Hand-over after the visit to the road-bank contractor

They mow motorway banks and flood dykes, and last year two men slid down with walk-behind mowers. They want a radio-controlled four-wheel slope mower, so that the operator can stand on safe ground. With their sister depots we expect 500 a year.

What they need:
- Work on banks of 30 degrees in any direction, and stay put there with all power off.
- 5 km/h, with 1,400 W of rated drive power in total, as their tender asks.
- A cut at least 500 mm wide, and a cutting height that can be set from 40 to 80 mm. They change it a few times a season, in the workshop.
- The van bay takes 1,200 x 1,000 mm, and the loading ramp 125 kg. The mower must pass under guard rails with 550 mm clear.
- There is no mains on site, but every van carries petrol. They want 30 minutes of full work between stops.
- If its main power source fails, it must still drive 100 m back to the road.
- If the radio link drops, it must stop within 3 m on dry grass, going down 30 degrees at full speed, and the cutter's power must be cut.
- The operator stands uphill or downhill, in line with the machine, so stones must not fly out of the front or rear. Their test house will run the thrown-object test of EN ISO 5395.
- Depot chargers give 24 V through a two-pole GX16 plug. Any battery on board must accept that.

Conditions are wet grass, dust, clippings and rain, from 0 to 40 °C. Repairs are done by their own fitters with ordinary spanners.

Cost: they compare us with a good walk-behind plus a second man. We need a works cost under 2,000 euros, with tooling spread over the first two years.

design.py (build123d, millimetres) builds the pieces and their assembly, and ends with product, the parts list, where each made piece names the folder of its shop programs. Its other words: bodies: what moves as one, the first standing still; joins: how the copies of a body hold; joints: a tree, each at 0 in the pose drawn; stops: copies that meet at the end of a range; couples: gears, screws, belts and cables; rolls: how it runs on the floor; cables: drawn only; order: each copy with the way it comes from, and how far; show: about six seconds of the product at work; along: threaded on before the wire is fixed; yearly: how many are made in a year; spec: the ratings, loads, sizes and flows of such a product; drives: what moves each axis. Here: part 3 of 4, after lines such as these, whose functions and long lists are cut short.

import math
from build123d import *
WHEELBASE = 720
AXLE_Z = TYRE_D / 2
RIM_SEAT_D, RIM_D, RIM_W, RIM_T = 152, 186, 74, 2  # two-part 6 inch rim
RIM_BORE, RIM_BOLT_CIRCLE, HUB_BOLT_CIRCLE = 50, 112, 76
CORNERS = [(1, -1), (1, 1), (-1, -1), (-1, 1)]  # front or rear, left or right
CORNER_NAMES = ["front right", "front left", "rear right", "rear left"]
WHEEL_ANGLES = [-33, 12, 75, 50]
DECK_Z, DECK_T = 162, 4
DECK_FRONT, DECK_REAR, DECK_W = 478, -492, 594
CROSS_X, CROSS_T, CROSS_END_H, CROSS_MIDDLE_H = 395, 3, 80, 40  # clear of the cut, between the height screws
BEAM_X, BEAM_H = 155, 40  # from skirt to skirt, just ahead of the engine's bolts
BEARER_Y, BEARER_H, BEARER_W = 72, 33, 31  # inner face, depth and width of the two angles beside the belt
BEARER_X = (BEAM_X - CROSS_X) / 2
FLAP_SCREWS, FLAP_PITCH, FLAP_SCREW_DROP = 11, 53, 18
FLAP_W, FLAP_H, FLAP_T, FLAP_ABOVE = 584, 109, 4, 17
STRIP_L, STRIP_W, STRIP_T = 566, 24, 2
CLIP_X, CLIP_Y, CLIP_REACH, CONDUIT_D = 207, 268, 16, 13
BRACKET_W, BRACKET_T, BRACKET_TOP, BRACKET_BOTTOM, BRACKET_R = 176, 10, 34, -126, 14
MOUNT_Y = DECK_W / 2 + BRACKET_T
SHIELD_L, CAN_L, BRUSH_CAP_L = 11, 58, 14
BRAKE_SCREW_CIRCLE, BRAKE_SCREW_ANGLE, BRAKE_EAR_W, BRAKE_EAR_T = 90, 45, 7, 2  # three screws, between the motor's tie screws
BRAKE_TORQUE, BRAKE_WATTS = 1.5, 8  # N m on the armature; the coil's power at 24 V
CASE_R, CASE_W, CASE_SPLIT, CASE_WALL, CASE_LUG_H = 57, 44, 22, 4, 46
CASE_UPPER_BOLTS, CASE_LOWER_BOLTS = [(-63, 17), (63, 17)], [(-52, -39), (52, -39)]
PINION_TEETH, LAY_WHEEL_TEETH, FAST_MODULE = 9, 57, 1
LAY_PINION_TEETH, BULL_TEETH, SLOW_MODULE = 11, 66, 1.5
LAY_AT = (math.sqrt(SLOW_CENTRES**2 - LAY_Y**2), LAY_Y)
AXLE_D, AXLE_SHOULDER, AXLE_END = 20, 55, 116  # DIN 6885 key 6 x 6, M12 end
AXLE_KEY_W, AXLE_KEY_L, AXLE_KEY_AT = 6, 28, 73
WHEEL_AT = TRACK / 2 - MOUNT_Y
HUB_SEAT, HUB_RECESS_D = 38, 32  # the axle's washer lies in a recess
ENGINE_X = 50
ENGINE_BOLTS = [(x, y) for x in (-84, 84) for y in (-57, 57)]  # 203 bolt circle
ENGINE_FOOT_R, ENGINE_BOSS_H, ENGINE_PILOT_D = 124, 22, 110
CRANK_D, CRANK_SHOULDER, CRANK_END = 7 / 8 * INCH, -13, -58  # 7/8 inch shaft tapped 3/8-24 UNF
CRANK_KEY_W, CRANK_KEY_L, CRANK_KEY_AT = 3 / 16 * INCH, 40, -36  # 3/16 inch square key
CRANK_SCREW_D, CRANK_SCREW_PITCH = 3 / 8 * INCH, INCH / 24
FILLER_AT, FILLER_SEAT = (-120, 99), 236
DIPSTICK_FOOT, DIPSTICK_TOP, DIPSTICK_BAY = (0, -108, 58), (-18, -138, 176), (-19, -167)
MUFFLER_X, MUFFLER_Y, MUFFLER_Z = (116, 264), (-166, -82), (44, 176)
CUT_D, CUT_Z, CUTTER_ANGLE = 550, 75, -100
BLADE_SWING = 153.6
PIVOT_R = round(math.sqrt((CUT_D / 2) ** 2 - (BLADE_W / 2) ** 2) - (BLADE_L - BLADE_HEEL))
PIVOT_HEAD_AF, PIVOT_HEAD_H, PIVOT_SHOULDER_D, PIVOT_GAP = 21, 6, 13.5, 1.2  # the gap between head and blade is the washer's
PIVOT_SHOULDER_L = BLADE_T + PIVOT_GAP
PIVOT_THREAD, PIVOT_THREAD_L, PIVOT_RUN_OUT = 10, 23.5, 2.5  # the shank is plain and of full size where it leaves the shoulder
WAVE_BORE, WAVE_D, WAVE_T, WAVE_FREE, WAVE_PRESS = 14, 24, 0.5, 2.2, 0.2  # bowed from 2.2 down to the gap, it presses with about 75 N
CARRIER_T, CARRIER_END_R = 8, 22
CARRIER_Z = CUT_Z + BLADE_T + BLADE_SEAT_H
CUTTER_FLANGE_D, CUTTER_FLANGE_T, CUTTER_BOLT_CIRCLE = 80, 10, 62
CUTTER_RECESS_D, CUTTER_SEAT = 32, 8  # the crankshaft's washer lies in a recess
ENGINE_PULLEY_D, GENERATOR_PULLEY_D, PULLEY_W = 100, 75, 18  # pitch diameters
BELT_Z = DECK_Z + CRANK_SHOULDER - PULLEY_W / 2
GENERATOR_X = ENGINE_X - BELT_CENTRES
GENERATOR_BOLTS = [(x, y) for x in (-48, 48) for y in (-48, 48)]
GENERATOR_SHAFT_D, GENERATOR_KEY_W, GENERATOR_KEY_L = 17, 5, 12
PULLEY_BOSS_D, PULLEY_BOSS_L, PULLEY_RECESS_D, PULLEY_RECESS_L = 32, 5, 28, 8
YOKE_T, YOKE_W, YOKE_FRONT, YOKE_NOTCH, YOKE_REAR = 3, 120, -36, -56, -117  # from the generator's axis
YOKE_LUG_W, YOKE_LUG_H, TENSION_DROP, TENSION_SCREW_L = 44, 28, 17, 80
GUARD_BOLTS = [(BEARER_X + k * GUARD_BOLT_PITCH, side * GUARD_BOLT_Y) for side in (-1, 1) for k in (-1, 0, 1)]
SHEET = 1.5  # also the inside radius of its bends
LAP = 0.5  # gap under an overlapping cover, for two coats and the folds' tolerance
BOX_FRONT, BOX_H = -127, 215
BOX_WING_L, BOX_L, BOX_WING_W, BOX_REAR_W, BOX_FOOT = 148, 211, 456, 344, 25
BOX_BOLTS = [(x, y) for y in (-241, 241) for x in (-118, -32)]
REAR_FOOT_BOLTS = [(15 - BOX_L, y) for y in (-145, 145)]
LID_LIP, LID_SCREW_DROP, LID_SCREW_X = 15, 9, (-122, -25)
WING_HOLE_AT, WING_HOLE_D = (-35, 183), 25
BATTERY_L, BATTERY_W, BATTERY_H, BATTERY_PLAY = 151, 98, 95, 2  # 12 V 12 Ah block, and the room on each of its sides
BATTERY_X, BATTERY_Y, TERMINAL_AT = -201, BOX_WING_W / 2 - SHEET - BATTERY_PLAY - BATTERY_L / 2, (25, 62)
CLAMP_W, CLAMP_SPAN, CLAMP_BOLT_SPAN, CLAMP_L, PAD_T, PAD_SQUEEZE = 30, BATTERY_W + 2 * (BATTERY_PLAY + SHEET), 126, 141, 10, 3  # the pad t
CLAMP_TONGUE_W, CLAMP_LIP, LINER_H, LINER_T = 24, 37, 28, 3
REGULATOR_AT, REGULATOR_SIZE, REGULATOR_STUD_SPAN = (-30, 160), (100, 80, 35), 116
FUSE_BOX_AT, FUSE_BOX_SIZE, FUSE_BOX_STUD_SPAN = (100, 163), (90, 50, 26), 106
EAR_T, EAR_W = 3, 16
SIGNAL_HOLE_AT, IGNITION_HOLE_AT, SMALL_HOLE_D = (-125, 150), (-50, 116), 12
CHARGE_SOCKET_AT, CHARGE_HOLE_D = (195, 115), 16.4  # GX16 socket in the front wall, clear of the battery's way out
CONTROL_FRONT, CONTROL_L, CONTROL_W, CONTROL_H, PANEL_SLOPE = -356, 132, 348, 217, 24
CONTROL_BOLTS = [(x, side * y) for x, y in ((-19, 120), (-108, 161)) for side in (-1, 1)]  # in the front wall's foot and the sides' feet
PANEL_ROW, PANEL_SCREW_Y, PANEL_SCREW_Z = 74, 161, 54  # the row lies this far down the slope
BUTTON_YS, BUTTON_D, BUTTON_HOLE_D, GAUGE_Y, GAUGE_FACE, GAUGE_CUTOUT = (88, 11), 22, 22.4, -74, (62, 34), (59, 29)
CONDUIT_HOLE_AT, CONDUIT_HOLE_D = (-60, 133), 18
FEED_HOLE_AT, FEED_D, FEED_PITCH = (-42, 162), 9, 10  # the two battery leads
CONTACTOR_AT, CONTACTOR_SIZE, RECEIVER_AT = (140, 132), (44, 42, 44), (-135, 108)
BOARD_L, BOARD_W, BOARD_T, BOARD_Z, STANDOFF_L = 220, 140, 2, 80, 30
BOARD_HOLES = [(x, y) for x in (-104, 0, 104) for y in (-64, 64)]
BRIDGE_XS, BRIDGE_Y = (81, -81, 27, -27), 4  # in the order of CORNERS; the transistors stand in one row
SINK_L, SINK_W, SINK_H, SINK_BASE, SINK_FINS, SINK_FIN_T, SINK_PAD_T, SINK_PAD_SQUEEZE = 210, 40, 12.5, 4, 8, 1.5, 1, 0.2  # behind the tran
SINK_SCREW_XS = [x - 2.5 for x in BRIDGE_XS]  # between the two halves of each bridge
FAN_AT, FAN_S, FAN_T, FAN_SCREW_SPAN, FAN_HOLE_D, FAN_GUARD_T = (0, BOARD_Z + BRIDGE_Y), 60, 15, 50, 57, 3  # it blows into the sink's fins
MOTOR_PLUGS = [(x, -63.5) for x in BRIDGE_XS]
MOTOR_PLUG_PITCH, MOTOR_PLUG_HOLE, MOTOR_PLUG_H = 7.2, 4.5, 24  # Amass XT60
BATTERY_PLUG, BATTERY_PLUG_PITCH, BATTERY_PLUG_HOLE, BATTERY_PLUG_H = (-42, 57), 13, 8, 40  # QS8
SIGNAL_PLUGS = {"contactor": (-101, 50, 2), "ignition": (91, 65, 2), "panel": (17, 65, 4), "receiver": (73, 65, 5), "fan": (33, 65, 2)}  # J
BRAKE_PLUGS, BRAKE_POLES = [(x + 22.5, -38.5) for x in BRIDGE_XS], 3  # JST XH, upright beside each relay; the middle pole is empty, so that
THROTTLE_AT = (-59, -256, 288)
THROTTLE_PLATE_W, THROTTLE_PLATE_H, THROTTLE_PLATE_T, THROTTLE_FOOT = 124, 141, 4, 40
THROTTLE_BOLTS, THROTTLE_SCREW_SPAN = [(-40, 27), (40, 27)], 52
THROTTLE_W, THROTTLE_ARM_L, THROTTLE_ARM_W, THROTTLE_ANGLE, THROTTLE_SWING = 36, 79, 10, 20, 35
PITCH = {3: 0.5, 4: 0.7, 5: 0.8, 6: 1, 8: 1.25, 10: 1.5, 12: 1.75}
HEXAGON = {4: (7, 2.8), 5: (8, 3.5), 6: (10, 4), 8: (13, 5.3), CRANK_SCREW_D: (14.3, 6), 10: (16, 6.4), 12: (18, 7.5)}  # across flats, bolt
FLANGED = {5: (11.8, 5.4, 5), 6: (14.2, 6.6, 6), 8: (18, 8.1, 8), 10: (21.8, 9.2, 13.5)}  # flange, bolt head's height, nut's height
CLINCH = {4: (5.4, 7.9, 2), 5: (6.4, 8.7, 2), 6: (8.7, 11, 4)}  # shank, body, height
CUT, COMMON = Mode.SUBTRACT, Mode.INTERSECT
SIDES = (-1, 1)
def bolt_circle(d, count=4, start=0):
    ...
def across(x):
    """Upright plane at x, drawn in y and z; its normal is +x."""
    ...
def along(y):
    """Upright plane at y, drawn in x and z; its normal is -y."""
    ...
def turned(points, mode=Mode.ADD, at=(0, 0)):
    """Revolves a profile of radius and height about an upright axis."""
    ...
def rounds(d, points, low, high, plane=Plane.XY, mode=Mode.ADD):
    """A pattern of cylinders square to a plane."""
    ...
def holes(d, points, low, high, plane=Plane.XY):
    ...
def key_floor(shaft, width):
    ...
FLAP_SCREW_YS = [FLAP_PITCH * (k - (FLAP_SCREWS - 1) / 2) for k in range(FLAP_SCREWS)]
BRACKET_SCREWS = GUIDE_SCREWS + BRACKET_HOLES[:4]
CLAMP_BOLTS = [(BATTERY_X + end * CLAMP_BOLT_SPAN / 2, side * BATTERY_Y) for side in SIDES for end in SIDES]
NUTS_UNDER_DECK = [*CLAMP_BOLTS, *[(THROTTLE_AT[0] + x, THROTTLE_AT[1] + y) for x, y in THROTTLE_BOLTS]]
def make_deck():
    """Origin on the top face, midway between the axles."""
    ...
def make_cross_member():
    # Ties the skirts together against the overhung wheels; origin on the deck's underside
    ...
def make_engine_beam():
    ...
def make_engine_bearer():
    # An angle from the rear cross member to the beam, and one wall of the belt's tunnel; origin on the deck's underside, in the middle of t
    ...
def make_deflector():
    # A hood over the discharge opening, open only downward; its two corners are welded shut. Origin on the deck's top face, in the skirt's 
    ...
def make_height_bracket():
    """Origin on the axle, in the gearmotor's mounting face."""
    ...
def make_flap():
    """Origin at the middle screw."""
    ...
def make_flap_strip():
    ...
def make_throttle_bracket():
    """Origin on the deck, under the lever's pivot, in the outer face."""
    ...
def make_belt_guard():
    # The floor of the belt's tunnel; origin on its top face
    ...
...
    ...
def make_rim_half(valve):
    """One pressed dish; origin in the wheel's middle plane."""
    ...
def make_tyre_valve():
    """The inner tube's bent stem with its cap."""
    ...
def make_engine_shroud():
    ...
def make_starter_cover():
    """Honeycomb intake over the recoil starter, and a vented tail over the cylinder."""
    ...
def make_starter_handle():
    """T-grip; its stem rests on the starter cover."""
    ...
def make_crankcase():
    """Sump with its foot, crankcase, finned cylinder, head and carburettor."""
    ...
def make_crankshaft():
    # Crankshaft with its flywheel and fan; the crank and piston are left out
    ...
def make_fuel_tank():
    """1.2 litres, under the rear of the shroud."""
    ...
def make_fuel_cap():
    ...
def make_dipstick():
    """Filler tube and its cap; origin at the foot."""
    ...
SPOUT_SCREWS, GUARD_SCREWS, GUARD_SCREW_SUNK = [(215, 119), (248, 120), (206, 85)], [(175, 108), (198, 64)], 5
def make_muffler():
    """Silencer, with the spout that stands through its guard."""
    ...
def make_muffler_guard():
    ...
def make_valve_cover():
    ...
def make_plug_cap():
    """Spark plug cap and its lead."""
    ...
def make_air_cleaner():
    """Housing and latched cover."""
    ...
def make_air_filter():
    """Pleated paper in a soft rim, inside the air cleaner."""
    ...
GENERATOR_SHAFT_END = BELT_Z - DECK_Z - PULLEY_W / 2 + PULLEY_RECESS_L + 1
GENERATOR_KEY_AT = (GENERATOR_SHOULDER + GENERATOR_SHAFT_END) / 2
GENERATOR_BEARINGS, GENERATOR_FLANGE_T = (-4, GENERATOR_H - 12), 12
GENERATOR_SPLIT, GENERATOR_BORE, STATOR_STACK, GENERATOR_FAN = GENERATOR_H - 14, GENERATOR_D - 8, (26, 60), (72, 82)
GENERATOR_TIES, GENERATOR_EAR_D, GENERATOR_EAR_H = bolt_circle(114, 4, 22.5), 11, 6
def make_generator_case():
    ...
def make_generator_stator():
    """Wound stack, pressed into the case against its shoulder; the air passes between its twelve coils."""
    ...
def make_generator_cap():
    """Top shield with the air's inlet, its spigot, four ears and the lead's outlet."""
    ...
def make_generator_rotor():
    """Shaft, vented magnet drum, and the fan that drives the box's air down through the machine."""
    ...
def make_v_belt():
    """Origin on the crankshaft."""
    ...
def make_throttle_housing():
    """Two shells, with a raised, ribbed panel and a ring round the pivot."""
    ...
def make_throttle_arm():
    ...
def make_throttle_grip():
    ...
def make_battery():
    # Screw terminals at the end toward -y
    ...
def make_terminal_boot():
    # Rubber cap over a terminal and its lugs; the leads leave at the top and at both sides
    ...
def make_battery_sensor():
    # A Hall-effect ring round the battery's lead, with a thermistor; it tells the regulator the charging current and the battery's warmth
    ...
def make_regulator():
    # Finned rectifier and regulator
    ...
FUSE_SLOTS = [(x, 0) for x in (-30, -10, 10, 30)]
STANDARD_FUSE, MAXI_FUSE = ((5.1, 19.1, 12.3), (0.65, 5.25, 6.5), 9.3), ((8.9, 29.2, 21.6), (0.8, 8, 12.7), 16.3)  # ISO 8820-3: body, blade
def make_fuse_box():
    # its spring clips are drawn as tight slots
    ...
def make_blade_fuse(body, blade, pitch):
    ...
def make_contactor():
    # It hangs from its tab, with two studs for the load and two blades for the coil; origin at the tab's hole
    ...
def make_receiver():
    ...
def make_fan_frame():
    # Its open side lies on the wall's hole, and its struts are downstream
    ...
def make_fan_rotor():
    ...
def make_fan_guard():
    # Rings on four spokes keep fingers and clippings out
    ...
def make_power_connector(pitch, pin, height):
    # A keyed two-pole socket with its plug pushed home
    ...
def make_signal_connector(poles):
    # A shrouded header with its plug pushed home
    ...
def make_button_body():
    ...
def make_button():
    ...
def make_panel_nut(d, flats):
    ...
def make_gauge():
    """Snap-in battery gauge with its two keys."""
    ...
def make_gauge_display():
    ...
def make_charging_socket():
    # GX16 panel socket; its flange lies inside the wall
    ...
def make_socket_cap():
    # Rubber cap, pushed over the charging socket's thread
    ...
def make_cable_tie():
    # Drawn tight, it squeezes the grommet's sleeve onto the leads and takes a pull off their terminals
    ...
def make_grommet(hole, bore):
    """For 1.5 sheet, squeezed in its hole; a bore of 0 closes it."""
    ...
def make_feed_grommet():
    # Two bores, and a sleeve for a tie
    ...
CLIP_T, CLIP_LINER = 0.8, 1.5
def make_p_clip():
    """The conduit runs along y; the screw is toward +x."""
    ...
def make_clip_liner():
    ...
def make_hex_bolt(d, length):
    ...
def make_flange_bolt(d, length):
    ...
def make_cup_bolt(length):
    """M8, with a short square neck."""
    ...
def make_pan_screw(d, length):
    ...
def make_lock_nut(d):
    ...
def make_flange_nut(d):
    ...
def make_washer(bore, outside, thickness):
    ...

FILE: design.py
def make_wave_washer():
    """Bowed once: its ends lie on the bolt's head, and its crown is drawn into the blade."""
    r, crown = WAVE_D / 2, PIVOT_GAP + WAVE_PRESS - WAVE_T
    with BuildPart() as washer:
        with BuildSketch(along(r + 1)):
            with BuildLine():
                lower, upper = (ThreePointArc((-r, z), (0, z + crown), (r, z)) for z in (0, WAVE_T))
                Line(lower @ 0, upper @ 0)
                Line(lower @ 1, upper @ 1)
            make_face()
        extrude(amount=WAVE_D + 2)
        rounds(WAVE_D - 0.1, [(0, 0)], 0, WAVE_FREE, mode=COMMON)
        holes(WAVE_BORE, [(0, 0)], 0, WAVE_FREE)
    return washer.part


def make_standoff():
    """Hexagon pillar, tapped M4 at both ends."""
    with BuildPart() as standoff:
        with BuildSketch():
            RegularPolygon(HEXAGON[4][0] / 2, 6, major_radius=False)
        extrude(amount=STANDOFF_L)
        holes(4, [(0, 0)], 0, 10)
        holes(4, [(0, 0)], STANDOFF_L - 10, STANDOFF_L)
    return standoff.part


def make_clinch_nut(d):
    neck, body, height = CLINCH[d]
    with BuildPart() as nut:
        turned([(d / 2, -0.9), (neck / 2, -0.9), (neck / 2, 0), (body / 2, 0), (body / 2, height), (d / 2, height)])
    return nut.part


def make_stud(d, length):
    with BuildPart() as stud:
        turned([(0, 0), (d / 2, 0), (d / 2, length - 0.6), (d / 2 - 0.6, length), (0, length)])
    return stud.part


def make_key(width, length):
    """Round-ended key; it lies along z with its floor at x = 0."""
    with BuildPart() as key:
        with BuildSketch(Plane.YZ):
            SlotOverall(length, width, rotation=90)
        extrude(amount=width)
    return key.part


# ======== Places

FLIP = Rot(180, 0, 0)


def frame(origin, x_dir, z_dir):
    return Plane(origin, x_dir=x_dir, z_dir=z_dir).location


def pattern(place, points, z=0, flipped=False):
    """Places at points in a frame's plane; flipped ones face its -z."""
    return [place * Pos(x, y, z) * (FLIP if flipped else Pos()) for x, y in points]


def each(places, points, z=0, flipped=False):
    return [at for place in places for at in pattern(place, points, z, flipped)]


MIDDLE = [(0, 0)]
DECK = Pos(0, 0, DECK_Z)
DRIVES = [frame((end * WHEELBASE / 2, side * MOUNT_Y, AXLE_Z), (-side, 0, 0), (0, side, 0)) for end, side in CORNERS]
AXLES = [drive * Rot(0, 0, angle) for drive, angle in zip(DRIVES, WHEEL_ANGLES)]
WHEELS = [axle * Pos(0, 0, WHEEL_AT) for axle in AXLES]
TYRES = [wheel * Rot(0, 180 * (side > 0), 0) for wheel, (_, side) in zip(WHEELS, CORNERS)]  # the chevrons point forward on both sides
UNDER_DECK = DECK * Pos(0, 0, -DECK_T)
FLAPS = [frame((x, 0, DECK_Z - FLAP_SCREW_DROP), (0, end, 0), (end, 0, 0)) for x, end in ((DECK_FRONT, 1), (DECK_REAR, -1))]
CLIPS = [Pos(end * CLIP_X, side * CLIP_Y, DECK_Z) * Rot(0, 0, 90 * side) for end, side in CORNERS]
ENGINE = Pos(ENGINE_X, 0, DECK_Z)
MUFFLER_FACE = ENGINE * along(MUFFLER_Y[0]).location
CUTTER = Pos(ENGINE_X, 0, 0) * Rot(0, 0, CUTTER_ANGLE)
CUTTER_HUB_Z = CARRIER_Z + CARRIER_T
PIVOTS = [CUTTER * Rot(0, 0, angle) * Pos(PIVOT_R, 0, 0) for angle in (0, 180)]
GENERATOR = Pos(GENERATOR_X, 0, DECK_Z)
YOKE = UNDER_DECK * Pos(GENERATOR_X, 0, 0)
TENSION_LUG, TENSION_WALL = (UNDER_DECK * across(x).location * Pos(0, -TENSION_DROP) for x in (GENERATOR_X + YOKE_REAR, -CROSS_X - CROSS_T / 2))  # their rear faces
PULLEY_SEAT_Z = BELT_Z - PULLEY_W / 2 + PULLEY_RECESS_L
BOX = Pos(BOX_FRONT, 0, DECK_Z)
BOX_FRONT_WALL, BOX_REAR_WALL = BOX * across(0).location, BOX * across(SHEET - BOX_L).location  # their faces toward +x
WINGS = [BOX * frame((0, side * BOX_WING_W / 2, 0), (-side, 0, 0), (0, side, 0)) for side in SIDES]
BATTERIES = [Pos(BATTERY_X, side * BATTERY_Y, DECK_Z) * Rot(0, 0, 90 - 90 * side) for side in SIDES]
LINERS = [battery * Rot(0, 0, angle) * along(reach / 2 + BATTERY_PLAY).location * Pos(0, BATTERY_H - LINER_H / 2)  # three in the strap, the last on the box's side
          for battery in BATTERIES for angle, reach in ((90, BATTERY_W), (180, BATTERY_L), (270, BATTERY_W), (0, BATTERY_L))]
CONTROL = Pos(CONTROL_FRONT, 0, DECK_Z)
CONTROL_WALL = CONTROL * frame((INNER_WALL_X, 0, 0), (0, -1, 0), (-1, 0, 0))  # its inner face: x to the right, y up
CONTROL_SIDES = [CONTROL * frame((0, side * CONTROL_W / 2, 0), (-side, 0, 0), (0, side, 0)) for side in SIDES]
ON_BOARD = CONTROL * BOARD.location
SINK = ON_BOARD * Pos(0, BRIDGE_Y) * FLIP
BUTTONS = [CONTROL * PANEL.location * Pos(-y, -PANEL_ROW) for y in BUTTON_YS]
GAUGE = CONTROL * PANEL.location * Pos(-GAUGE_Y, -PANEL_ROW)
THROTTLE_FOOT_AT = Pos(*THROTTLE_AT[:2], DECK_Z)
THROTTLE = frame(THROTTLE_AT, (1, 0, 0), (0, -1, 0))
LEVER = THROTTLE * Rot(0, 0, -THROTTLE_ANGLE)
SPRING_WASHER, AXLE_WASHER, FOOT_WASHER = (8.1, 14.8, 2), (13, 30, 6), (8.4, 16, 1.6)  # bore, outside, thickness
CRANK_WASHER, PULLEY_WASHER = (10, 30, 6), (6.4, 25, 4)


def on_sides(walls, points, z=0, flipped=False):
    """The same points (x, z) on the right and on the left wall."""
    return [at for wall, side in zip(walls, SIDES) for at in pattern(wall, [(-side * x, h) for x, h in points], z, flipped)]


def on_wall(points, z=0, flipped=False):
    """Points (y, z) on the control box's front wall."""
    return pattern(CONTROL_WALL, [(-y, h) for y, h in points], z, flipped)


LID_SCREWS = [(x, BOX_H - LID_SCREW_DROP) for x in LID_SCREW_X]
FAN = on_wall([FAN_AT])[0]
FUSE_BOX = BOX_REAR_WALL * Pos(*FUSE_BOX_AT)
FUSES = pattern(FUSE_BOX, FUSE_SLOTS, FUSE_BOX_SIZE[2])
CHARGE_SOCKET = BOX_FRONT_WALL * Pos(*CHARGE_SOCKET_AT, -SHEET)
SMALL_GROMMETS = [*on_wall([SIGNAL_HOLE_AT]), BOX_REAR_WALL * Pos(*SIGNAL_HOLE_AT), BOX_FRONT_WALL * Pos(*IGNITION_HOLE_AT)]
TERMINALS = each(BATTERIES, [(end * TERMINAL_AT[0], -TERMINAL_AT[1]) for end in SIDES], BATTERY_H)
FEED_GROMMETS = [on_sides(CONTROL_SIDES, [FEED_HOLE_AT])[1], on_sides(WINGS, [WING_HOLE_AT], -SHEET, True)[1]]  # the battery box has the sleeve outside, clear of the battery's way out
SENSOR = Pos(BATTERY_X - TERMINAL_AT[0], TERMINAL_AT[1] - BATTERY_Y, DECK_Z + BATTERY_H + 13)
SIGNAL_SOCKETS = {name: ON_BOARD * Pos(x, y, BOARD_T) for name, (x, y, _) in SIGNAL_PLUGS.items()}
BRAKE_SOCKETS = [at * Rot(0, 0, 90) for at in pattern(ON_BOARD, BRAKE_PLUGS, BOARD_T)]


def copies(piece, places):
    return [place * piece for place in places]


if __name__ == "__main__":
    fuse, maxi_fuse, small_plug = make_blade_fuse(*STANDARD_FUSE), make_blade_fuse(*MAXI_FUSE), make_signal_connector(2)
    assembly = Compound(children=[
        DECK * make_deck(),  # Deck-1
        *copies(make_cross_member(), pattern(DECK, [(end * CROSS_X, 0) for end in SIDES], -DECK_T)),  # Cross member
        UNDER_DECK * Pos(BEAM_X, 0, 0) * make_engine_beam(),  # Engine beam-1
        *copies(make_engine_bearer(), [UNDER_DECK * Pos(BEARER_X, 0, 0) * Rot(0, 0, 90 - 90 * side) for side in SIDES]),  # Engine bearer
        DECK * Pos(ENGINE_X, -DECK_W / 2, 0) * make_deflector(),  # Deflector-1
        *copies(make_clinch_nut(6), pattern(UNDER_DECK, GUARD_BOLTS, CROSS_T - BEARER_H)),  # Guard nut
        *copies(make_clinch_nut(6), pattern(DECK, NUTS_UNDER_DECK, -DECK_T, True)),  # Deck nut
        *copies(make_flap(), FLAPS),  # Flap
        *copies(make_flap_strip(), each(FLAPS, MIDDLE, FLAP_T)),  # Flap strip
        *copies(make_pan_screw(6, 20), each(FLAPS, [(y, 0) for y in FLAP_SCREW_YS], FLAP_T + STRIP_T)),  # Flap screw
        *copies(make_lock_nut(6), each(FLAPS, [(y, 0) for y in FLAP_SCREW_YS], -DECK_T, True)),  # Flap nut
        *copies(make_p_clip(), CLIPS),  # Conduit clip
        *copies(make_clip_liner(), CLIPS),  # Clip liner
        *copies(make_flange_bolt(5, 16), each(CLIPS, [(CLIP_REACH, 0)], 2 * CLIP_T)),  # Clip screw
        *copies(make_lock_nut(5), each(CLIPS, [(CLIP_REACH, 0)], -DECK_T, True)),  # Clip nut

        *copies(make_height_bracket(), DRIVES),  # Height bracket
        *copies(make_flange_bolt(8, 12), each(DRIVES, BRACKET_SCREWS, -BRACKET_T - DECK_T, True)),  # Height screw
        *copies(make_gear_case(), DRIVES),  # Gear case
        *copies(make_gear_cover(), DRIVES),  # Gear cover
        *copies(make_motor_can(), each(DRIVES, [MOTOR_AT])),  # Motor can
        *copies(make_brush_cap(), each(DRIVES, [MOTOR_AT])),  # Brush cap
        *copies(make_armature(), each(DRIVES, [MOTOR_AT])),  # Armature
        *copies(make_brake_body(), each(DRIVES, [MOTOR_AT])),  # Brake body
        *copies(make_brake_disc(), each(DRIVES, [MOTOR_AT], BRAKE_DISC_AT)),  # Brake disc
        *copies(make_pan_screw(3, 8), each(DRIVES, BRAKE_THREADS, -SHIELD_L - BRAKE_EAR_T, True)),  # Brake screw
        *copies(make_lay_shaft(), each(DRIVES, [LAY_AT])),  # Lay shaft
        *copies(make_axle(), AXLES),  # Axle
        *copies(make_bearing(*BEARING_6001), [drive * Pos(at) for drive in DRIVES for at in SMALL_BEARINGS]),  # Small bearing
        *copies(make_bearing(*BEARING_608), [drive * Pos(at) for drive in DRIVES for at in LAY_BEARINGS]),  # Lay bearing

        *copies(make_bearing(*BEARING_6005), each(DRIVES, MIDDLE, MAIN_BEARING_AT)),  # Axle bearing
        *copies(make_shaft_seal(*AXLE_SEAL), each(DRIVES, MIDDLE, SEAL_AT)),  # Axle seal
        *copies(make_flange_bolt(8, 55), each(DRIVES, CASE_LOWER_BOLTS, CASE_LUG_H)),  # Lower case bolt
        *copies(make_flange_bolt(8, 65), each(DRIVES, CASE_UPPER_BOLTS, CASE_LUG_H)),  # Upper case bolt
        *copies(make_flange_nut(8), each(DRIVES, CASE_UPPER_BOLTS, -BRACKET_T, True)),  # Case nut

        *copies(make_key(AXLE_KEY_W, AXLE_KEY_L), each(AXLES, [(key_floor(AXLE_D, AXLE_KEY_W), 0)], AXLE_KEY_AT)),  # Axle key
        *copies(make_wheel_hub(), each(AXLES, MIDDLE, AXLE_SHOULDER)),  # Wheel hub
        *copies(make_washer(*AXLE_WASHER), each(AXLES, MIDDLE, AXLE_SHOULDER + HUB_SEAT)),  # Axle washer
        *copies(make_lock_nut(12), each(AXLES, MIDDLE, AXLE_SHOULDER + HUB_SEAT + AXLE_WASHER[2])),  # Axle nut
        *copies(make_tyre(), TYRES),  # Tyre
        *copies(make_rim_half(True), WHEELS),  # Outer rim
        *copies(make_rim_half(False), each(WHEELS, MIDDLE, 0, True)),  # Inner rim
        *copies(make_tyre_valve(), WHEELS),  # Tyre valve
        *copies(make_hex_bolt(8, 16), each(WHEELS, bolt_circle(RIM_BOLT_CIRCLE, start=45), RIM_T)),  # Rim bolt
        *copies(make_lock_nut(8), each(WHEELS, bolt_circle(RIM_BOLT_CIRCLE, start=45), -RIM_T, True)),  # Rim nut
        *copies(make_washer(*SPRING_WASHER), each(WHEELS, bolt_circle(HUB_BOLT_CIRCLE), RIM_T)),  # Spring washer
        *copies(make_hex_bolt(8, 16), each(WHEELS, bolt_circle(HUB_BOLT_CIRCLE), RIM_T + SPRING_WASHER[2])),  # Wheel bolt

        ENGINE * make_crankcase(),  # Crankcase-1
        CUTTER * DECK * make_crankshaft(),  # Crankshaft-1
        ENGINE * make_engine_shroud(),  # Engine shroud-1
        ENGINE * make_starter_cover(),  # Starter cover-1
        ENGINE * make_starter_handle(),  # Starter handle-1
        ENGINE * make_fuel_tank(),  # Fuel tank-1
        ENGINE * Pos(*FILLER_AT, FILLER_SEAT + 12) * make_fuel_cap(),  # Fuel cap-1
        ENGINE * Plane(DIPSTICK_FOOT, z_dir=Vector(DIPSTICK_TOP) - Vector(DIPSTICK_FOOT)).location * make_dipstick(),  # Dipstick-1
        ENGINE * make_muffler(),  # Muffler-1
        ENGINE * make_muffler_guard(),  # Muffler guard-1
        *copies(make_flange_bolt(5, 8), pattern(MUFFLER_FACE, SPOUT_SCREWS, 1.5) + pattern(MUFFLER_FACE, GUARD_SCREWS, -GUARD_SCREW_SUNK)),  # Muffler screw
        ENGINE * make_valve_cover(),  # Valve cover-1
        ENGINE * make_plug_cap(),  # Plug cap-1
        ENGINE * make_air_cleaner(),  # Air cleaner-1
        ENGINE * make_air_filter(),  # Air filter-1
        *copies(make_flange_bolt(8, 40), pattern(ENGINE, ENGINE_BOLTS, -DECK_T, True)),  # Engine bolt
        *copies(make_flange_nut(8), pattern(ENGINE, ENGINE_BOLTS, ENGINE_BOSS_H)),  # Engine nut

        CUTTER * DECK * Pos(key_floor(CRANK_D, CRANK_KEY_W), 0, CRANK_KEY_AT) * make_key(CRANK_KEY_W, CRANK_KEY_L),  # Crank key-1
        CUTTER * Pos(0, 0, BELT_Z) * make_engine_pulley(),  # Engine pulley-1
        CUTTER * Pos(0, 0, CUTTER_HUB_Z) * make_cutter_hub(),  # Cutter hub-1
        CUTTER * Pos(0, 0, CUTTER_HUB_Z + CUTTER_SEAT) * FLIP * make_washer(*CRANK_WASHER),  # Crank washer-1
        CUTTER * Pos(0, 0, CUTTER_HUB_Z + CUTTER_SEAT - CRANK_WASHER[2]) * FLIP * make_hex_bolt(CRANK_SCREW_D, 38),  # Crank bolt-1
        CUTTER * Pos(0, 0, CARRIER_Z) * make_blade_carrier(),  # Blade carrier-1
        *copies(make_flange_bolt(8, 20), pattern(CUTTER, bolt_circle(CUTTER_BOLT_CIRCLE), CARRIER_Z, True)),  # Carrier bolt
        *copies(make_blade(), each(PIVOTS, MIDDLE, CUT_Z)),  # Blade
        *copies(make_pivot_bolt(), each(PIVOTS, MIDDLE, CARRIER_Z)),  # Pivot bolt
        *copies(make_wave_washer(), each(PIVOTS, MIDDLE, CARRIER_Z - PIVOT_SHOULDER_L)),  # Wave washer
        *copies(make_flange_nut(PIVOT_THREAD), each(PIVOTS, MIDDLE, CUTTER_HUB_Z)),  # Pivot nut

        GENERATOR * make_generator_case(),  # Generator case-1
        GENERATOR * make_generator_stator(),  # Generator stator-1
        GENERATOR * make_generator_cap(),  # Generator cap-1
        *copies(make_pan_screw(4, 16), pattern(GENERATOR, GENERATOR_TIES, GENERATOR_SPLIT + GENERATOR_EAR_H)),  # Generator tie screw
        GENERATOR * make_generator_rotor(),  # Generator rotor-1
        *copies(make_bearing(*BEARING_6004), [GENERATOR * Pos(0, 0, z) for z in GENERATOR_BEARINGS]),  # Generator bearing
        YOKE * make_belt_tensioner(),  # Belt tensioner-1
        TENSION_LUG * Pos(0, 0, YOKE_T) * make_hex_bolt(6, TENSION_SCREW_L),  # Tension screw-1
        *copies(make_flange_nut(6), [TENSION_LUG * FLIP, TENSION_WALL * Pos(0, 0, CROSS_T), TENSION_WALL * FLIP]),  # Tension nut
        *copies(make_cup_bolt(30), pattern(YOKE, GENERATOR_BOLTS[:2], -YOKE_T, True) + pattern(YOKE, GENERATOR_BOLTS[2:], 0, True)),  # Generator bolt
        *copies(make_flange_nut(8), pattern(GENERATOR, GENERATOR_BOLTS, GENERATOR_FLANGE_T)),  # Generator nut
        GENERATOR * Pos(key_floor(GENERATOR_SHAFT_D, GENERATOR_KEY_W), 0, GENERATOR_KEY_AT) * make_key(GENERATOR_KEY_W, GENERATOR_KEY_L),  # Generator key-1
        Pos(GENERATOR_X, 0, BELT_Z) * make_generator_pulley(),  # Generator pulley-1
        Pos(GENERATOR_X, 0, PULLEY_SEAT_Z) * FLIP * make_washer(*PULLEY_WASHER),  # Pulley washer-1
        Pos(GENERATOR_X, 0, PULLEY_SEAT_Z - PULLEY_WASHER[2]) * FLIP * make_hex_bolt(6, 20),  # Pulley screw-1
        Pos(ENGINE_X, 0, BELT_Z) * make_v_belt(),  # V-belt-1
        UNDER_DECK * Pos(0, 0, -BEARER_H) * make_belt_guard(),  # Belt guard-1
        *copies(make_flange_bolt(6, 10), pattern(UNDER_DECK, GUARD_BOLTS, -BEARER_H - SHEET, True)),  # Guard screw

        BOX * make_box_front(),  # Box front-1
        BOX * make_box_rear(),  # Box rear-1
        BOX * Pos(0, 0, BOX_H) * make_box_lid(),  # Box lid-1
        *copies(make_washer(*FOOT_WASHER), pattern(BOX, BOX_BOLTS, SHEET)),  # Box washer
        *copies(make_hex_bolt(8, 20), pattern(BOX, BOX_BOLTS, SHEET + FOOT_WASHER[2])),  # Box bolt
        *copies(make_flange_nut(8), pattern(BOX, BOX_BOLTS, -DECK_T, True)),  # Box nut
        *copies(make_clinch_nut(6), pattern(BOX, REAR_FOOT_BOLTS, SHEET)),  # Foot nut
        *copies(make_flange_bolt(6, 10), pattern(BOX, REAR_FOOT_BOLTS, -DECK_T, True)),  # Foot screw
        *copies(make_clinch_nut(4), on_sides(WINGS, LID_SCREWS, -SHEET, True)),  # Lid nut
        *copies(make_pan_screw(4, 10), on_sides(WINGS, LID_SCREWS, LAP + SHEET)),  # Lid screw
        *copies(make_battery(), BATTERIES),  # Battery
        *copies(make_terminal_boot(), TERMINALS),  # Terminal boot
        SENSOR * make_battery_sensor(),  # Battery sensor-1
        *copies(make_battery_pad(), each(BATTERIES, MIDDLE, BATTERY_H - PAD_SQUEEZE)),  # Battery pad
        *copies(make_battery_liner(), LINERS),  # Battery liner
        *copies(make_battery_clamp(), BATTERIES),  # Battery clamp
        *copies(make_flange_bolt(6, 10), pattern(DECK, CLAMP_BOLTS, SHEET)),  # Clamp screw
        BOX_REAR_WALL * Pos(*REGULATOR_AT) * make_regulator(),  # Regulator-1
        FUSE_BOX * make_fuse_box(),  # Fuse box-1
        FUSES[3] * maxi_fuse,  # Main fuse-1
        FUSES[2] * maxi_fuse,  # Generator fuse-1
        FUSES[1] * fuse,  # Charger fuse-1
        FUSES[0] * fuse,  # Control fuse-1
        *copies(make_stud(5, 12), pattern(BOX_REAR_WALL, WALL_STUDS, -SHEET)),  # Wall stud
        *copies(make_flange_nut(5), pattern(BOX_REAR_WALL, WALL_STUDS, EAR_T)),  # Wall nut
        CHARGE_SOCKET * Rot(0, 0, 90) * make_charging_socket(),  # Charging socket-1
        CHARGE_SOCKET * Pos(0, 0, SHEET) * FLIP * make_panel_nut(16, 19),  # Socket nut-1
        CHARGE_SOCKET * make_socket_cap(),  # Socket cap-1
        on_sides(WINGS, [WING_HOLE_AT])[0] * make_grommet(WING_HOLE_D, 0),  # Blind grommet-1
        *copies(make_feed_grommet(), FEED_GROMMETS),  # Feed grommet
        *copies(make_cable_tie(), each(FEED_GROMMETS, MIDDLE, -SHEET - 2.5, True)),  # Cable tie
        *copies(make_grommet(CONDUIT_HOLE_D, CONDUIT_D), on_sides(CONTROL_SIDES, [CONDUIT_HOLE_AT])),  # Conduit grommet
        *copies(make_grommet(SMALL_HOLE_D, 8), SMALL_GROMMETS),  # Small grommet

        CONTROL * make_control_box(),  # Control box-1
        *copies(make_clinch_nut(6), pattern(CONTROL, CONTROL_BOLTS, SHEET)),  # Floor nut
        *copies(make_flange_bolt(6, 10), pattern(CONTROL, CONTROL_BOLTS, -DECK_T, True)),  # Floor screw
        *copies(make_standoff(), on_wall(STANDOFFS)),  # Standoff
        *copies(make_pan_screw(4, 8), on_wall(STANDOFFS, -SHEET, True)),  # Standoff screw
        ON_BOARD * make_controller_board(),  # Controller board-1
        *copies(make_pan_screw(4, 8), pattern(ON_BOARD, BOARD_HOLES, BOARD_T)),  # Board screw
        SINK * make_thermal_pad(),  # Thermal pad-1
        SINK * Pos(0, 0, SINK_PAD_T - SINK_PAD_SQUEEZE) * make_heat_sink(),  # Heat sink-1
        *copies(make_pan_screw(3, 8), pattern(ON_BOARD, [(x, BRIDGE_Y) for x in SINK_SCREW_XS], BOARD_T)),  # Sink screw
        *copies(make_power_connector(MOTOR_PLUG_PITCH, MOTOR_PLUG_HOLE, MOTOR_PLUG_H), pattern(ON_BOARD, MOTOR_PLUGS, BOARD_T)),  # Motor plug
        *copies(make_signal_connector(BRAKE_POLES), BRAKE_SOCKETS),  # Brake plug
        ON_BOARD * Pos(*BATTERY_PLUG, BOARD_T) * make_power_connector(BATTERY_PLUG_PITCH, BATTERY_PLUG_HOLE, BATTERY_PLUG_H),  # Battery plug-1
        SIGNAL_SOCKETS["contactor"] * small_plug,  # Coil plug-1
        SIGNAL_SOCKETS["ignition"] * small_plug,  # Ignition plug-1
        SIGNAL_SOCKETS["fan"] * small_plug,  # Fan plug-1
        SIGNAL_SOCKETS["panel"] * make_signal_connector(4),  # Panel plug-1
        SIGNAL_SOCKETS["receiver"] * make_signal_connector(5),  # Receiver plug-1
        on_wall([CONTACTOR_AT], -SHEET)[0] * make_stud(5, 12),  # Contactor stud-1
        on_wall([CONTACTOR_AT])[0] * make_contactor(),  # Contactor-1
        on_wall([CONTACTOR_AT], 2)[0] * make_flange_nut(5),  # Contactor nut-1
        on_wall([RECEIVER_AT])[0] * make_receiver(),  # Receiver-1
        FAN * make_fan_frame(),  # Fan frame-1
        FAN * make_fan_rotor(),  # Fan rotor-1
        FAN * Pos(0, 0, -SHEET) * FLIP * make_fan_guard(),  # Fan guard-1
        *copies(make_pan_screw(4, 25), on_wall(FAN_SCREWS, -SHEET - FAN_GUARD_T, True)),  # Fan screw
        *copies(make_lock_nut(4), on_wall(FAN_SCREWS, FAN_T)),  # Fan nut
        CONTROL * make_control_panel(),  # Control panel-1
        *copies(make_clinch_nut(5), each([CONTROL * at for at in PANEL_SCREWS], MIDDLE, -2 * SHEET, True)),  # Panel nut
        *copies(make_pan_screw(5, 10), [CONTROL * at for at in PANEL_SCREWS]),  # Panel screw
        *copies(make_button_body(), BUTTONS),  # Button body
        *copies(make_button(), BUTTONS),  # Button
        *copies(make_panel_nut(BUTTON_D, 25), each(BUTTONS, MIDDLE, -SHEET)),  # Button nut
        GAUGE * make_gauge(),  # Battery gauge-1
        GAUGE * make_gauge_display(),  # Gauge display-1

        THROTTLE_FOOT_AT * make_throttle_bracket(),  # Throttle bracket-1
        *copies(make_flange_bolt(6, 16), pattern(THROTTLE_FOOT_AT, THROTTLE_BOLTS, THROTTLE_PLATE_T)),  # Bracket screw
        THROTTLE * make_throttle_housing(),  # Throttle housing-1
        LEVER * make_throttle_arm(),  # Throttle lever-1
        LEVER * make_throttle_grip(),  # Throttle grip-1
        *copies(make_pan_screw(5, 16), pattern(THROTTLE, [(end * THROTTLE_SCREW_SPAN / 2, 0) for end in SIDES], -THROTTLE_PLATE_T, True)),  # Throttle screw
    ])


# ======== Pieces

def made(folder, material, finish, **more):
    return {"folder": folder, "material": material, "finish": finish, **more}


def bought(name, material, finish, grams, **more):
    return {"bought": name, "material": material, "finish": finish, "grams": grams, **more}


def thread(d, start, end, points=MIDDLE, male=False, pitch=None):
    return [{"male": male, "d": d, "pitch": pitch or PITCH[d], "from": [x, y, start], "to": [x, y, end]} for x, y in points]


def standard(name, finish="zinc steel"):
    return {"bought": name, "finish": finish}


def flange_bolt(d, length):
    return {"bought": f"serrated hex flange bolt M{d} x {length}, class 8.8, zinc plated, DIN 6921", "material": "steel, class 8.8", "finish": "zinc steel",
            "threads": thread(d, -max(2 * PITCH[d], length - 2 * d - 6), -length, male=True)}


def flange_nut(d, kind="serrated flange nut"):
    return {"bought": f"{kind} M{d}, class 8, zinc plated, DIN {6923 if 'serrated' in kind else 6926}", "material": "steel, class 8", "finish": "zinc steel", "threads": thread(d, 0, min(d, FLANGED[d][2]))}


def steel(name, finish="zinc steel", **more):
    return {"bought": name, "material": "steel", "finish": finish, **more}


def grommet(hole, bore):
    return {"bought": f"slit rubber grommet, {bore} mm bore, for a {hole} mm hole in 1.5 mm sheet" if bore else f"blind rubber grommet for a {hole} mm hole in 1.5 mm sheet", "material": "rubber EPDM", "finish": "black rubber"}


def signal_plug(poles):
    return bought(f"JST XH header with plug, {poles} poles, 3 A", "PA6", "white plastic", 1)


BLACK, RED, WHITE = "#0c0c0e paint", "#c4161c paint", "#e4e4ea paint"
GEARMOTOR = f"brushed DC motor 24 V 350 W 3000 rpm with two-stage spur gearbox 38:1, 20 mm keyed axle, built-in spring-applied brake {BRAKE_TORQUE} N m with {BRAKE_WATTS} W coil"
WHEEL = "pneumatic wheel 4.00-6, tractor tread with inner tube, on a two-part steel rim"
ENGINE_UNIT = "four-stroke petrol engine 196 cc, 4.2 kW, vertical 7/8 inch shaft, recoil starter, 1.2 litre tank"
GENERATOR_UNIT = "permanent-magnet three-phase generator 28 V 1000 W at 4000 rpm, through-ventilated, 17 mm keyed shaft"
THROTTLE_UNIT = "friction throttle lever with Bowden cable"
BUTTON_UNIT = "panel push button 22 mm, latching, flush, 5 A"
GAUGE_UNIT = "LCD battery gauge 12 to 84 V, snap-in, 59 x 29 cut-out"
FAN_UNIT = "axial fan with brushless motor, 60 x 60 x 15, 24 V 2 W"
CLIP_UNIT = "rubber-lined steel P-clip for 13 mm conduit, M5 eye"

PIECES = {
    "Deck": made("deck", "mild steel S235", BLACK),
    "Cross member": made("cross_member", "mild steel S235", BLACK),
    "Engine beam": made("engine_beam", "mild steel S235", BLACK),
    "Engine bearer": made("engine_bearer", "mild steel S235", BLACK),
    "Deflector": made("deflector", "mild steel S235", BLACK),
    "Height bracket": made("height_bracket", "structural steel S355", BLACK),
    "Flap": made("flap", "rubber NR", "#232326 rubber"),
    "Flap strip": made("flap_strip", "steel DC01", BLACK),
    "Wheel hub": made("wheel_hub", "steel C45", "blackened steel"),  # the finish is black zinc
    "Engine pulley": made("engine_pulley", "steel C45", "zinc steel"),
    "Generator pulley": made("generator_pulley", "steel C45", "zinc steel"),
    "Cutter hub": made("cutter_hub", "steel C45", "zinc steel"),
    "Blade carrier": made("blade_carrier", "structural steel S355", "zinc steel"),
    "Blade": made("blade", "alloy steel 42CrMo4", "blackened steel"),  # the finish is oiled phosphate
    "Pivot bolt": made("pivot_bolt", "alloy steel 42CrMo4", "blackened steel", threads=thread(PIVOT_THREAD, PIVOT_RUN_OUT, PIVOT_THREAD_L, male=True)),  # the finish is black zinc flake
    "Belt guard": made("belt_guard", "steel DC01", BLACK),
    "Belt tensioner": made("belt_tensioner", "mild steel S235", "zinc steel"),
    "Box front": made("box_front", "steel DC01", RED),
    "Box rear": made("box_rear", "steel DC01", RED),
    "Box lid": made("box_lid", "steel DC01", RED),
    "Battery clamp": made("battery_clamp", "galvanised steel DX51D", "zinc steel"),
    "Battery pad": made("battery_pad", "foam", "black foam"),
    "Battery liner": made("battery_liner", "foam", "black foam"),
    "Control box": made("control_box", "steel DC01", RED),
    "Control panel": made("control_panel", "steel DC01", RED),
    "Controller board": made("controller_board", "FR4", "green plastic"),
    "Heat sink": made("heat_sink", "aluminium 6061-T6", "aluminium"),
    "Thermal pad": made("thermal_pad", "silicone", "#8a94a0 rubber"),
    "Throttle bracket": made("throttle_bracket", "mild steel S235", BLACK),

    "Gear case": bought(GEARMOTOR, "aluminium A380", "aluminium", 425, threads=thread(3, -SHIELD_L, BRAKE_THREAD_L - SHIELD_L, BRAKE_THREADS)),
    "Gear cover": bought(GEARMOTOR, "aluminium A380", "aluminium", 330),
    "Motor can": bought(GEARMOTOR, "steel", BLACK, 960),
    "Brush cap": bought(GEARMOTOR, "aluminium A380", "aluminium", 170),
    "Armature": bought(GEARMOTOR, "electrical steel and copper", "copper", 1150),
    "Brake body": bought(GEARMOTOR, "steel", "zinc steel", 335),
    "Brake disc": bought(GEARMOTOR, "steel", "steel", 45),
    "Brake screw": bought(GEARMOTOR, "steel", "zinc steel", 0.7, threads=thread(3, 0, -8, male=True)),
    "Lay shaft": bought(GEARMOTOR, "case-hardening steel 16MnCr5", "steel", 190),
    "Axle": bought(GEARMOTOR, "case-hardening steel 16MnCr5", "steel", 900, threads=thread(12, AXLE_SHOULDER + HUB_SEAT - 2, AXLE_END, male=True)),
    "Small bearing": bought(GEARMOTOR, "bearing steel 100Cr6", "steel", 22),
    "Lay bearing": bought(GEARMOTOR, "bearing steel 100Cr6", "steel", 12),
    "Axle bearing": bought(GEARMOTOR, "bearing steel 100Cr6", "steel", 80),
    "Axle seal": bought(GEARMOTOR, "rubber NBR", "black rubber", 8),
    "Tyre": bought(WHEEL, "rubber NR", "#1d1d20 rubber", 2200),
    "Outer rim": bought(WHEEL, "steel DC01", WHITE, 620),
    "Inner rim": bought(WHEEL, "steel DC01", WHITE, 620),
    "Tyre valve": bought(WHEEL, "brass", "black plastic", 12),
    "Crankcase": bought(ENGINE_UNIT, "aluminium A380", "aluminium", 7000),
    "Crankshaft": bought(ENGINE_UNIT, "ductile iron", "steel", 3600, threads=thread(CRANK_SCREW_D, CRANK_END, CRANK_END + 33, pitch=CRANK_SCREW_PITCH)),
    "Engine shroud": bought(ENGINE_UNIT, "PA6-GF30", "#8f0f1c plastic", 520),
    "Starter cover": bought(ENGINE_UNIT, "PA6-GF30", "#0c0c0e plastic", 560),
    "Starter handle": bought(ENGINE_UNIT, "PP", "#1d1d20 plastic", 25),
    "Fuel tank": bought(ENGINE_UNIT, "HDPE", "#1d1d20 plastic", 300),
    "Fuel cap": bought(ENGINE_UNIT, "HDPE", "#2a2b2f plastic", 35),
    "Dipstick": bought(ENGINE_UNIT, "PA6-GF30", "#141416 plastic", 55),
    "Muffler": bought(ENGINE_UNIT, "steel", "#222327 paint", 650),
    "Muffler guard": bought(ENGINE_UNIT, "steel", "#222327 paint", 300),
    "Muffler screw": bought(ENGINE_UNIT, "steel", "zinc steel", 3),
    "Valve cover": bought(ENGINE_UNIT, "steel", "zinc steel", 130),
    "Plug cap": bought(ENGINE_UNIT, "bakelite", "black plastic", 25),
    "Air cleaner": bought(ENGINE_UNIT, "PP", "#222327 plastic", 320),
    "Air filter": bought(ENGINE_UNIT, "paper", "#f0b868 paint", 70),
    "Generator case": bought(GENERATOR_UNIT, "aluminium A380", "aluminium", 700, threads=thread(4, GENERATOR_SPLIT - 12, GENERATOR_SPLIT, GENERATOR_TIES)),
    "Generator stator": bought(GENERATOR_UNIT, "electrical steel and copper", "copper", 1500),
    "Generator cap": bought(GENERATOR_UNIT, "aluminium A380", "aluminium", 130),
    "Generator tie screw": bought(GENERATOR_UNIT, "steel", "zinc steel", 2, threads=thread(4, 0, -16, male=True)),
    "Generator rotor": bought(GENERATOR_UNIT, "steel", "steel", 950, threads=thread(6, GENERATOR_SHAFT_END, GENERATOR_SHAFT_END + 17)),
    "Generator bearing": bought(GENERATOR_UNIT, "bearing steel 100Cr6", "steel", 69),
    "V-belt": bought("V-belt, section A (13 x 8), inside length 800", "rubber CR", "black rubber", 90),
    "Throttle housing": bought(THROTTLE_UNIT, "PA6", "#2a2b2f plastic", 90, threads=thread(5, 0, 14, [(end * THROTTLE_SCREW_SPAN / 2, 0) for end in SIDES])),
    "Throttle lever": bought(THROTTLE_UNIT, "steel", "zinc steel", 35),
    "Throttle grip": bought(THROTTLE_UNIT, "PP", "#2a2b2f plastic", 15),

    "Battery": bought("sealed lead-acid battery 12 V 12 Ah, 151 x 98 x 95, screw terminals", "ABS", "#1d1d20 plastic", 3800),
    "Regulator": bought("three-phase MOSFET rectifier and series regulator, 27.4 V 36 A, temperature-compensated, battery current limit set to 3.6 A", "aluminium A380", "aluminium", 520),
    "Battery sensor": bought("Hall-effect current ring with thermistor for a 9 mm lead, 5 V, sold with the regulator", "PBT-GF30", "black plastic", 15),
    "Fuse box": bought("fuse box with a common feed, for two maxi and two standard blade fuses, 32 V 150 A", "PA6-GF30", "black plastic", 130),
    "Main fuse": bought("maxi blade fuse 32 V 100 A", "PA6", "#8a58b8 plastic", 6),
    "Generator fuse": bought("maxi blade fuse 32 V 50 A", "PA6", "#d02828 plastic", 6),
    "Charger fuse": bought("blade fuse 32 V 4 A", "PA6", "#d890d0 plastic", 2),
    "Control fuse": bought("blade fuse 32 V 3 A", "PA6", "#9a68c8 plastic", 2),
    "Charging socket": bought("GX aviation connector, 16 mm panel socket, 2 pins, 125 V, 7 A", "zinc", "chrome", 9, threads=thread(16, 0, 11.5, male=True, pitch=1)),
    "Socket nut": bought("panel nut M16 x 1", "brass", "chrome", 3, threads=thread(16, -3, 0, pitch=1)),
    "Socket cap": bought("push-on dust cap for a GX16 socket", "rubber EPDM", "black rubber", 2),
    "Terminal boot": bought("insulating boot for a 12 mm battery terminal", "rubber EPDM", "black rubber", 2),
    "Cable tie": bought("nylon ratchet strap, 4.8 wide, closed round an oval sleeve", "PA6", "black plastic", 1),
    "Contactor": bought("power relay with M6 studs, coil 24 V 3 W, contact 150 A", "PBT-GF30", "black plastic", 130),
    "Receiver": bought("2.4 GHz radio receiver, 7 channels, 5 V, with fail-safe", "ABS", "black plastic", 10),
    "Fan frame": bought(FAN_UNIT, "PBT-GF30", "black plastic", 28),
    "Fan rotor": bought(FAN_UNIT, "PBT-GF30", "black plastic", 14),
    "Fan guard": bought("finger guard for a 60 mm fan", "PA6", "black plastic", 5),
    "Motor plug": bought("Amass XT60 board socket with plug, 2 poles, 30 A, 60 A peak", "PA6", "yellow plastic", 7),
    "Battery plug": bought("QS8 board socket with plug, 2 poles, 110 A, 180 A peak", "PA6", "black plastic", 45),
    "Coil plug": signal_plug(2), "Ignition plug": signal_plug(2), "Fan plug": signal_plug(2), "Panel plug": signal_plug(4), "Receiver plug": signal_plug(5), "Brake plug": signal_plug(BRAKE_POLES),
    "Button body": bought(BUTTON_UNIT, "stainless steel 304", "stainless steel", 22, threads=thread(BUTTON_D, 0, -16, male=True, pitch=1)),
    "Button": bought(BUTTON_UNIT, "stainless steel 304", "stainless steel", 4),
    "Button nut": bought("panel nut M22 x 1", "brass", "chrome", 4, threads=thread(BUTTON_D, -3, 0, pitch=1)),
    "Battery gauge": bought(GAUGE_UNIT, "ABS", "#0c0c0e plastic", 18),
    "Gauge display": bought(GAUGE_UNIT, "glass", "#66756f plastic", 2),
    "Blind grommet": grommet(WING_HOLE_D, 0), "Feed grommet": {"bought": "sleeved rubber grommet for two 9 mm leads, for a 25 mm hole in 1.5 mm sheet", "material": "rubber EPDM", "finish": "black rubber"}, "Conduit grommet": grommet(CONDUIT_HOLE_D, CONDUIT_D), "Small grommet": grommet(SMALL_HOLE_D, 8),
    "Conduit clip": bought(CLIP_UNIT, "steel", "zinc steel", 6),
    "Clip liner": bought(CLIP_UNIT, "rubber EPDM", "black rubber", 2),

    # Screws that have no lock nut, spring washer or serrated flange go in with medium threadlocker.
    "Flap screw": standard("ISO7045 M6x20", "brass"), "Lid screw": standard("ISO7045 M4x10"), "Panel screw": standard("ISO7045 M5x10"),

    "Throttle screw": standard("ISO7045 M5x16"), "Board screw": standard("ISO7045 M4x8"), "Standoff screw": standard("ISO7045 M4x8"),
    "Sink screw": standard("ISO7045 M3x8"), "Fan screw": standard("ISO7045 M4x25"), "Tension screw": standard(f"ISO4017 M6x{TENSION_SCREW_L}"),
    "Rim bolt": standard("ISO4017 M8x16"), "Wheel bolt": standard("ISO4017 M8x16"), "Box bolt": standard("ISO4017 M8x20"), "Pulley screw": standard("ISO4017 M6x20"),
    "Rim nut": standard("ISO7040 M8"), "Flap nut": standard("ISO7040 M6"), "Clip nut": standard("ISO7040 M5"), "Axle nut": standard("ISO7040 M12"), "Fan nut": standard("ISO10511 M4"),
    "Box washer": standard("ISO7089 M8"),
    "Wave washer": {"bought": f"single-wave spring washer {WAVE_BORE} x {WAVE_D} x {WAVE_T}, free height {WAVE_FREE}", "material": "spring steel", "finish": "blackened steel", "flexible": True},
    "Lid nut": standard("CLINCH M4"), "Panel nut": standard("CLINCH M5"), "Floor nut": standard("CLINCH M6"), "Foot nut": standard("CLINCH M6"), "Deck nut": standard("CLINCH M6"), "Guard nut": standard("CLINCH M6"),
    "Standoff": bought(f"hexagon pillar M4 x {STANDOFF_L}, 7 across flats, tapped at both ends", "brass", "brass", 8, threads=thread(4, 0, 9) + thread(4, STANDOFF_L - 9, STANDOFF_L)),
    "Contactor stud": standard("STUD M5x12"), "Wall stud": standard("STUD M5x12"),
    "Clip screw": flange_bolt(5, 16), "Guard screw": flange_bolt(6, 10), "Clamp screw": flange_bolt(6, 10), "Floor screw": flange_bolt(6, 10), "Foot screw": flange_bolt(6, 10), "Bracket screw": flange_bolt(6, 16),
    "Height screw": flange_bolt(8, 12), "Engine bolt": flange_bolt(8, 40), "Lower case bolt": flange_bolt(8, 55), "Carrier bolt": flange_bolt(8, 20),
    "Upper case bolt": flange_bolt(8, 65),
    "Generator bolt": steel("cup head bolt with short square neck M8 x 30, class 8.8, zinc plated, ISO 8678", threads=thread(8, -8, -30, male=True)),
    "Wall nut": flange_nut(5), "Generator nut": flange_nut(8), "Tension nut": flange_nut(6),
    "Contactor nut": flange_nut(5), "Case nut": flange_nut(8), "Engine nut": flange_nut(8), "Box nut": flange_nut(8), "Pivot nut": flange_nut(PIVOT_THREAD, "flanged nylon-insert lock nut"),  # 40 N m on the pivot: the shoulder seats steel on steel
    "Crank bolt": steel("hex bolt 3/8-24 UNF x 1 1/2 inch, grade 8", threads=thread(CRANK_SCREW_D, 0, -38, male=True, pitch=CRANK_SCREW_PITCH)),  # 25 N m: the key carries the torque
    "Axle washer": steel("thick washer 13 x 30 x 6, DIN 7349, black zinc", "blackened steel"),
    "Crank washer": steel("hardened blade washer 10 x 30 x 6"),
    "Pulley washer": steel("shaft-end washer 6.4 x 25 x 4"),
    "Spring washer": steel("spring lock washer M8, DIN 127 B, 8.1 x 14.8 x 2"),
    "Axle key": steel("parallel key 6 x 6 x 28, round ends, DIN 6885, steel C45", "steel"),
    "Generator key": steel("parallel key 5 x 5 x 12, round ends, DIN 6885, steel C45", "steel"),
    "Crank key": steel("parallel key 3/16 x 3/16 inch x 40, round ends, steel C45", "steel"),
}


# ======== Bodies and joints

def named(piece, count=1, group=0):
    """The copies of a piece in one of its groups of count."""
    return [f"{piece}-{group * count + n + 1}" for n in range(count)]


def one_each(pieces, group=0):
    return [name for piece in pieces for name in named(piece, 1, group)]


def xyz(vector):
    return [round(v, 4) for v in vector]


def point(place, x=0, y=0, z=0):
    return xyz((place * Pos(x, y, z)).position)


def way(place, x=0, y=0, z=1):
    return xyz((place * Pos(x, y, z)).position - place.position)


def hinge(name, place, on="frame", axis=None, **more):
    return {"name": name, "type": "hinge", "on": on, "moves": name, "at": point(place), "axis": axis or way(place), **more}


WHEEL_NAMES = [f"{corner} wheel" for corner in CORNER_NAMES]
BUTTON_NAMES = ["power button", "stop button"]
FORWARD, BACK, LEFT, RIGHT, ABOVE, BELOW = [1, 0, 0], [-1, 0, 0], [0, 1, 0], [0, -1, 0], [0, 0, 1], [0, 0, -1]
WHEEL_RPM, WHEEL_RATED, WHEEL_PEAK = 78, 36, 65  # 5 km/h; N m from 350 W through 38:1
CUTTER_RPM, CUTTER_RATED, CUTTER_PEAK = 3000, 11, 12
BLADE_PULL = 3250  # N, from a blade's own mass at that speed; the opposite blade balances it through the carrier, but the load is listed on one only

BODIES = {
    "frame": ["Deck-1"],
    "cutter": one_each(["Crankshaft", "Crank key", "Engine pulley", "Cutter hub", "Crank washer", "Crank bolt", "Blade carrier"])
    + named("Carrier bolt", 4) + named("Pivot bolt", 2) + named("Wave washer", 2) + named("Pivot nut", 2),
    "generator": one_each(["Generator rotor", "Generator key", "Generator pulley", "Pulley washer", "Pulley screw"]),
    "throttle": ["Throttle lever-1", "Throttle grip-1"],
    "fan": ["Fan rotor-1"],
}
# The cutting height is set and screwed fast at rest, so it is no joint
JOINTS = [
    hinge("cutter", ENGINE, axis=BELOW),
    hinge("generator", GENERATOR, axis=BELOW),
    hinge("throttle", THROTTLE, axis=LEFT, range=[-THROTTLE_SWING - THROTTLE_ANGLE, THROTTLE_SWING - THROTTLE_ANGLE], holds_by=["Throttle housing-1", "Throttle lever-1"]),
    hinge("fan", FAN),
]
STOPS = [{"joint": "throttle", "at": end * THROTTLE_SWING - THROTTLE_ANGLE, "between": ["Throttle lever-1", "Throttle housing-1"]} for end in SIDES]
COUPLES = [{"follows": "generator", "drive": "cutter", "between": ["Generator pulley-1", "Engine pulley-1"], "belt": "V-belt-1"}]
MOTORS = [{"joint": "cutter", "by": ["Crankcase-1", "Crankshaft-1"], "rated": CUTTER_RATED, "peak": CUTTER_PEAK, "speed": 6 * CUTTER_RPM},
          {"joint": "fan", "by": ["Fan frame-1", "Fan rotor-1"], "rated": 0.003, "peak": 0.005, "speed": 6 * 4500}]

for k, (corner, wheel, drive) in enumerate(zip(CORNER_NAMES, WHEEL_NAMES, DRIVES)):
    lay, armature = f"{corner} lay shaft", f"{corner} armature"
    BODIES[wheel] = one_each(["Axle", "Axle key", "Wheel hub", "Axle washer", "Axle nut", "Tyre", "Outer rim", "Inner rim", "Tyre valve"], k) + [
        name for piece in ("Rim bolt", "Rim nut", "Spring washer", "Wheel bolt") for name in named(piece, 4, k)]
    BODIES[lay], BODIES[armature] = named("Lay shaft", 1, k), one_each(["Armature", "Brake disc"], k)
    JOINTS += [hinge(wheel, drive * Pos(0, 0, WHEEL_AT), axis=LEFT), hinge(lay, drive * Pos(*LAY_AT), axis=LEFT), hinge(armature, drive * Pos(*MOTOR_AT), axis=LEFT)]
    COUPLES += [{"follows": lay, "drive": wheel, "ratio": -BULL_TEETH / LAY_PINION_TEETH, "between": one_each(["Lay shaft", "Axle"], k), "unit": True},
                {"follows": armature, "drive": lay, "ratio": -LAY_WHEEL_TEETH / PINION_TEETH, "between": one_each(["Armature", "Lay shaft"], k), "unit": True}]
    MOTORS.append({"joint": wheel, "by": one_each(["Motor can", "Armature"], k), "rated": WHEEL_RATED, "peak": WHEEL_PEAK, "speed": 6 * WHEEL_RPM, "brake": True})

# Spin holds the blades out. One whose tip is stopped dead swings back about 113 degrees, short of the carrier's bolts.
for k, pivot in enumerate(PIVOTS):
    blade = f"blade {k + 1}"
    BODIES[blade] = named("Blade", 1, k)
    JOINTS.append(hinge(blade, pivot * Pos(0, 0, CARRIER_Z), on="cutter", range=[-BLADE_SWING, BLADE_SWING], holds_by=one_each(["Wave washer", "Blade"], k)))
    STOPS += [{"joint": blade, "at": end * BLADE_SWING, "between": [f"Blade-{k + 1}", f"Carrier bolt-{(2 * k + end) % 4 + 1}"]} for end in SIDES]

for k, (name, place) in enumerate(zip(BUTTON_NAMES, BUTTONS)):
    BODIES[name] = named("Button", 1, k)
    JOINTS.append({"name": name, "type": "slide", "on": "frame", "moves": name, "at": point(place), "axis": way(place, z=-1), "range": [0, 3], "holds_by": one_each(["Button body", "Button"], k)})
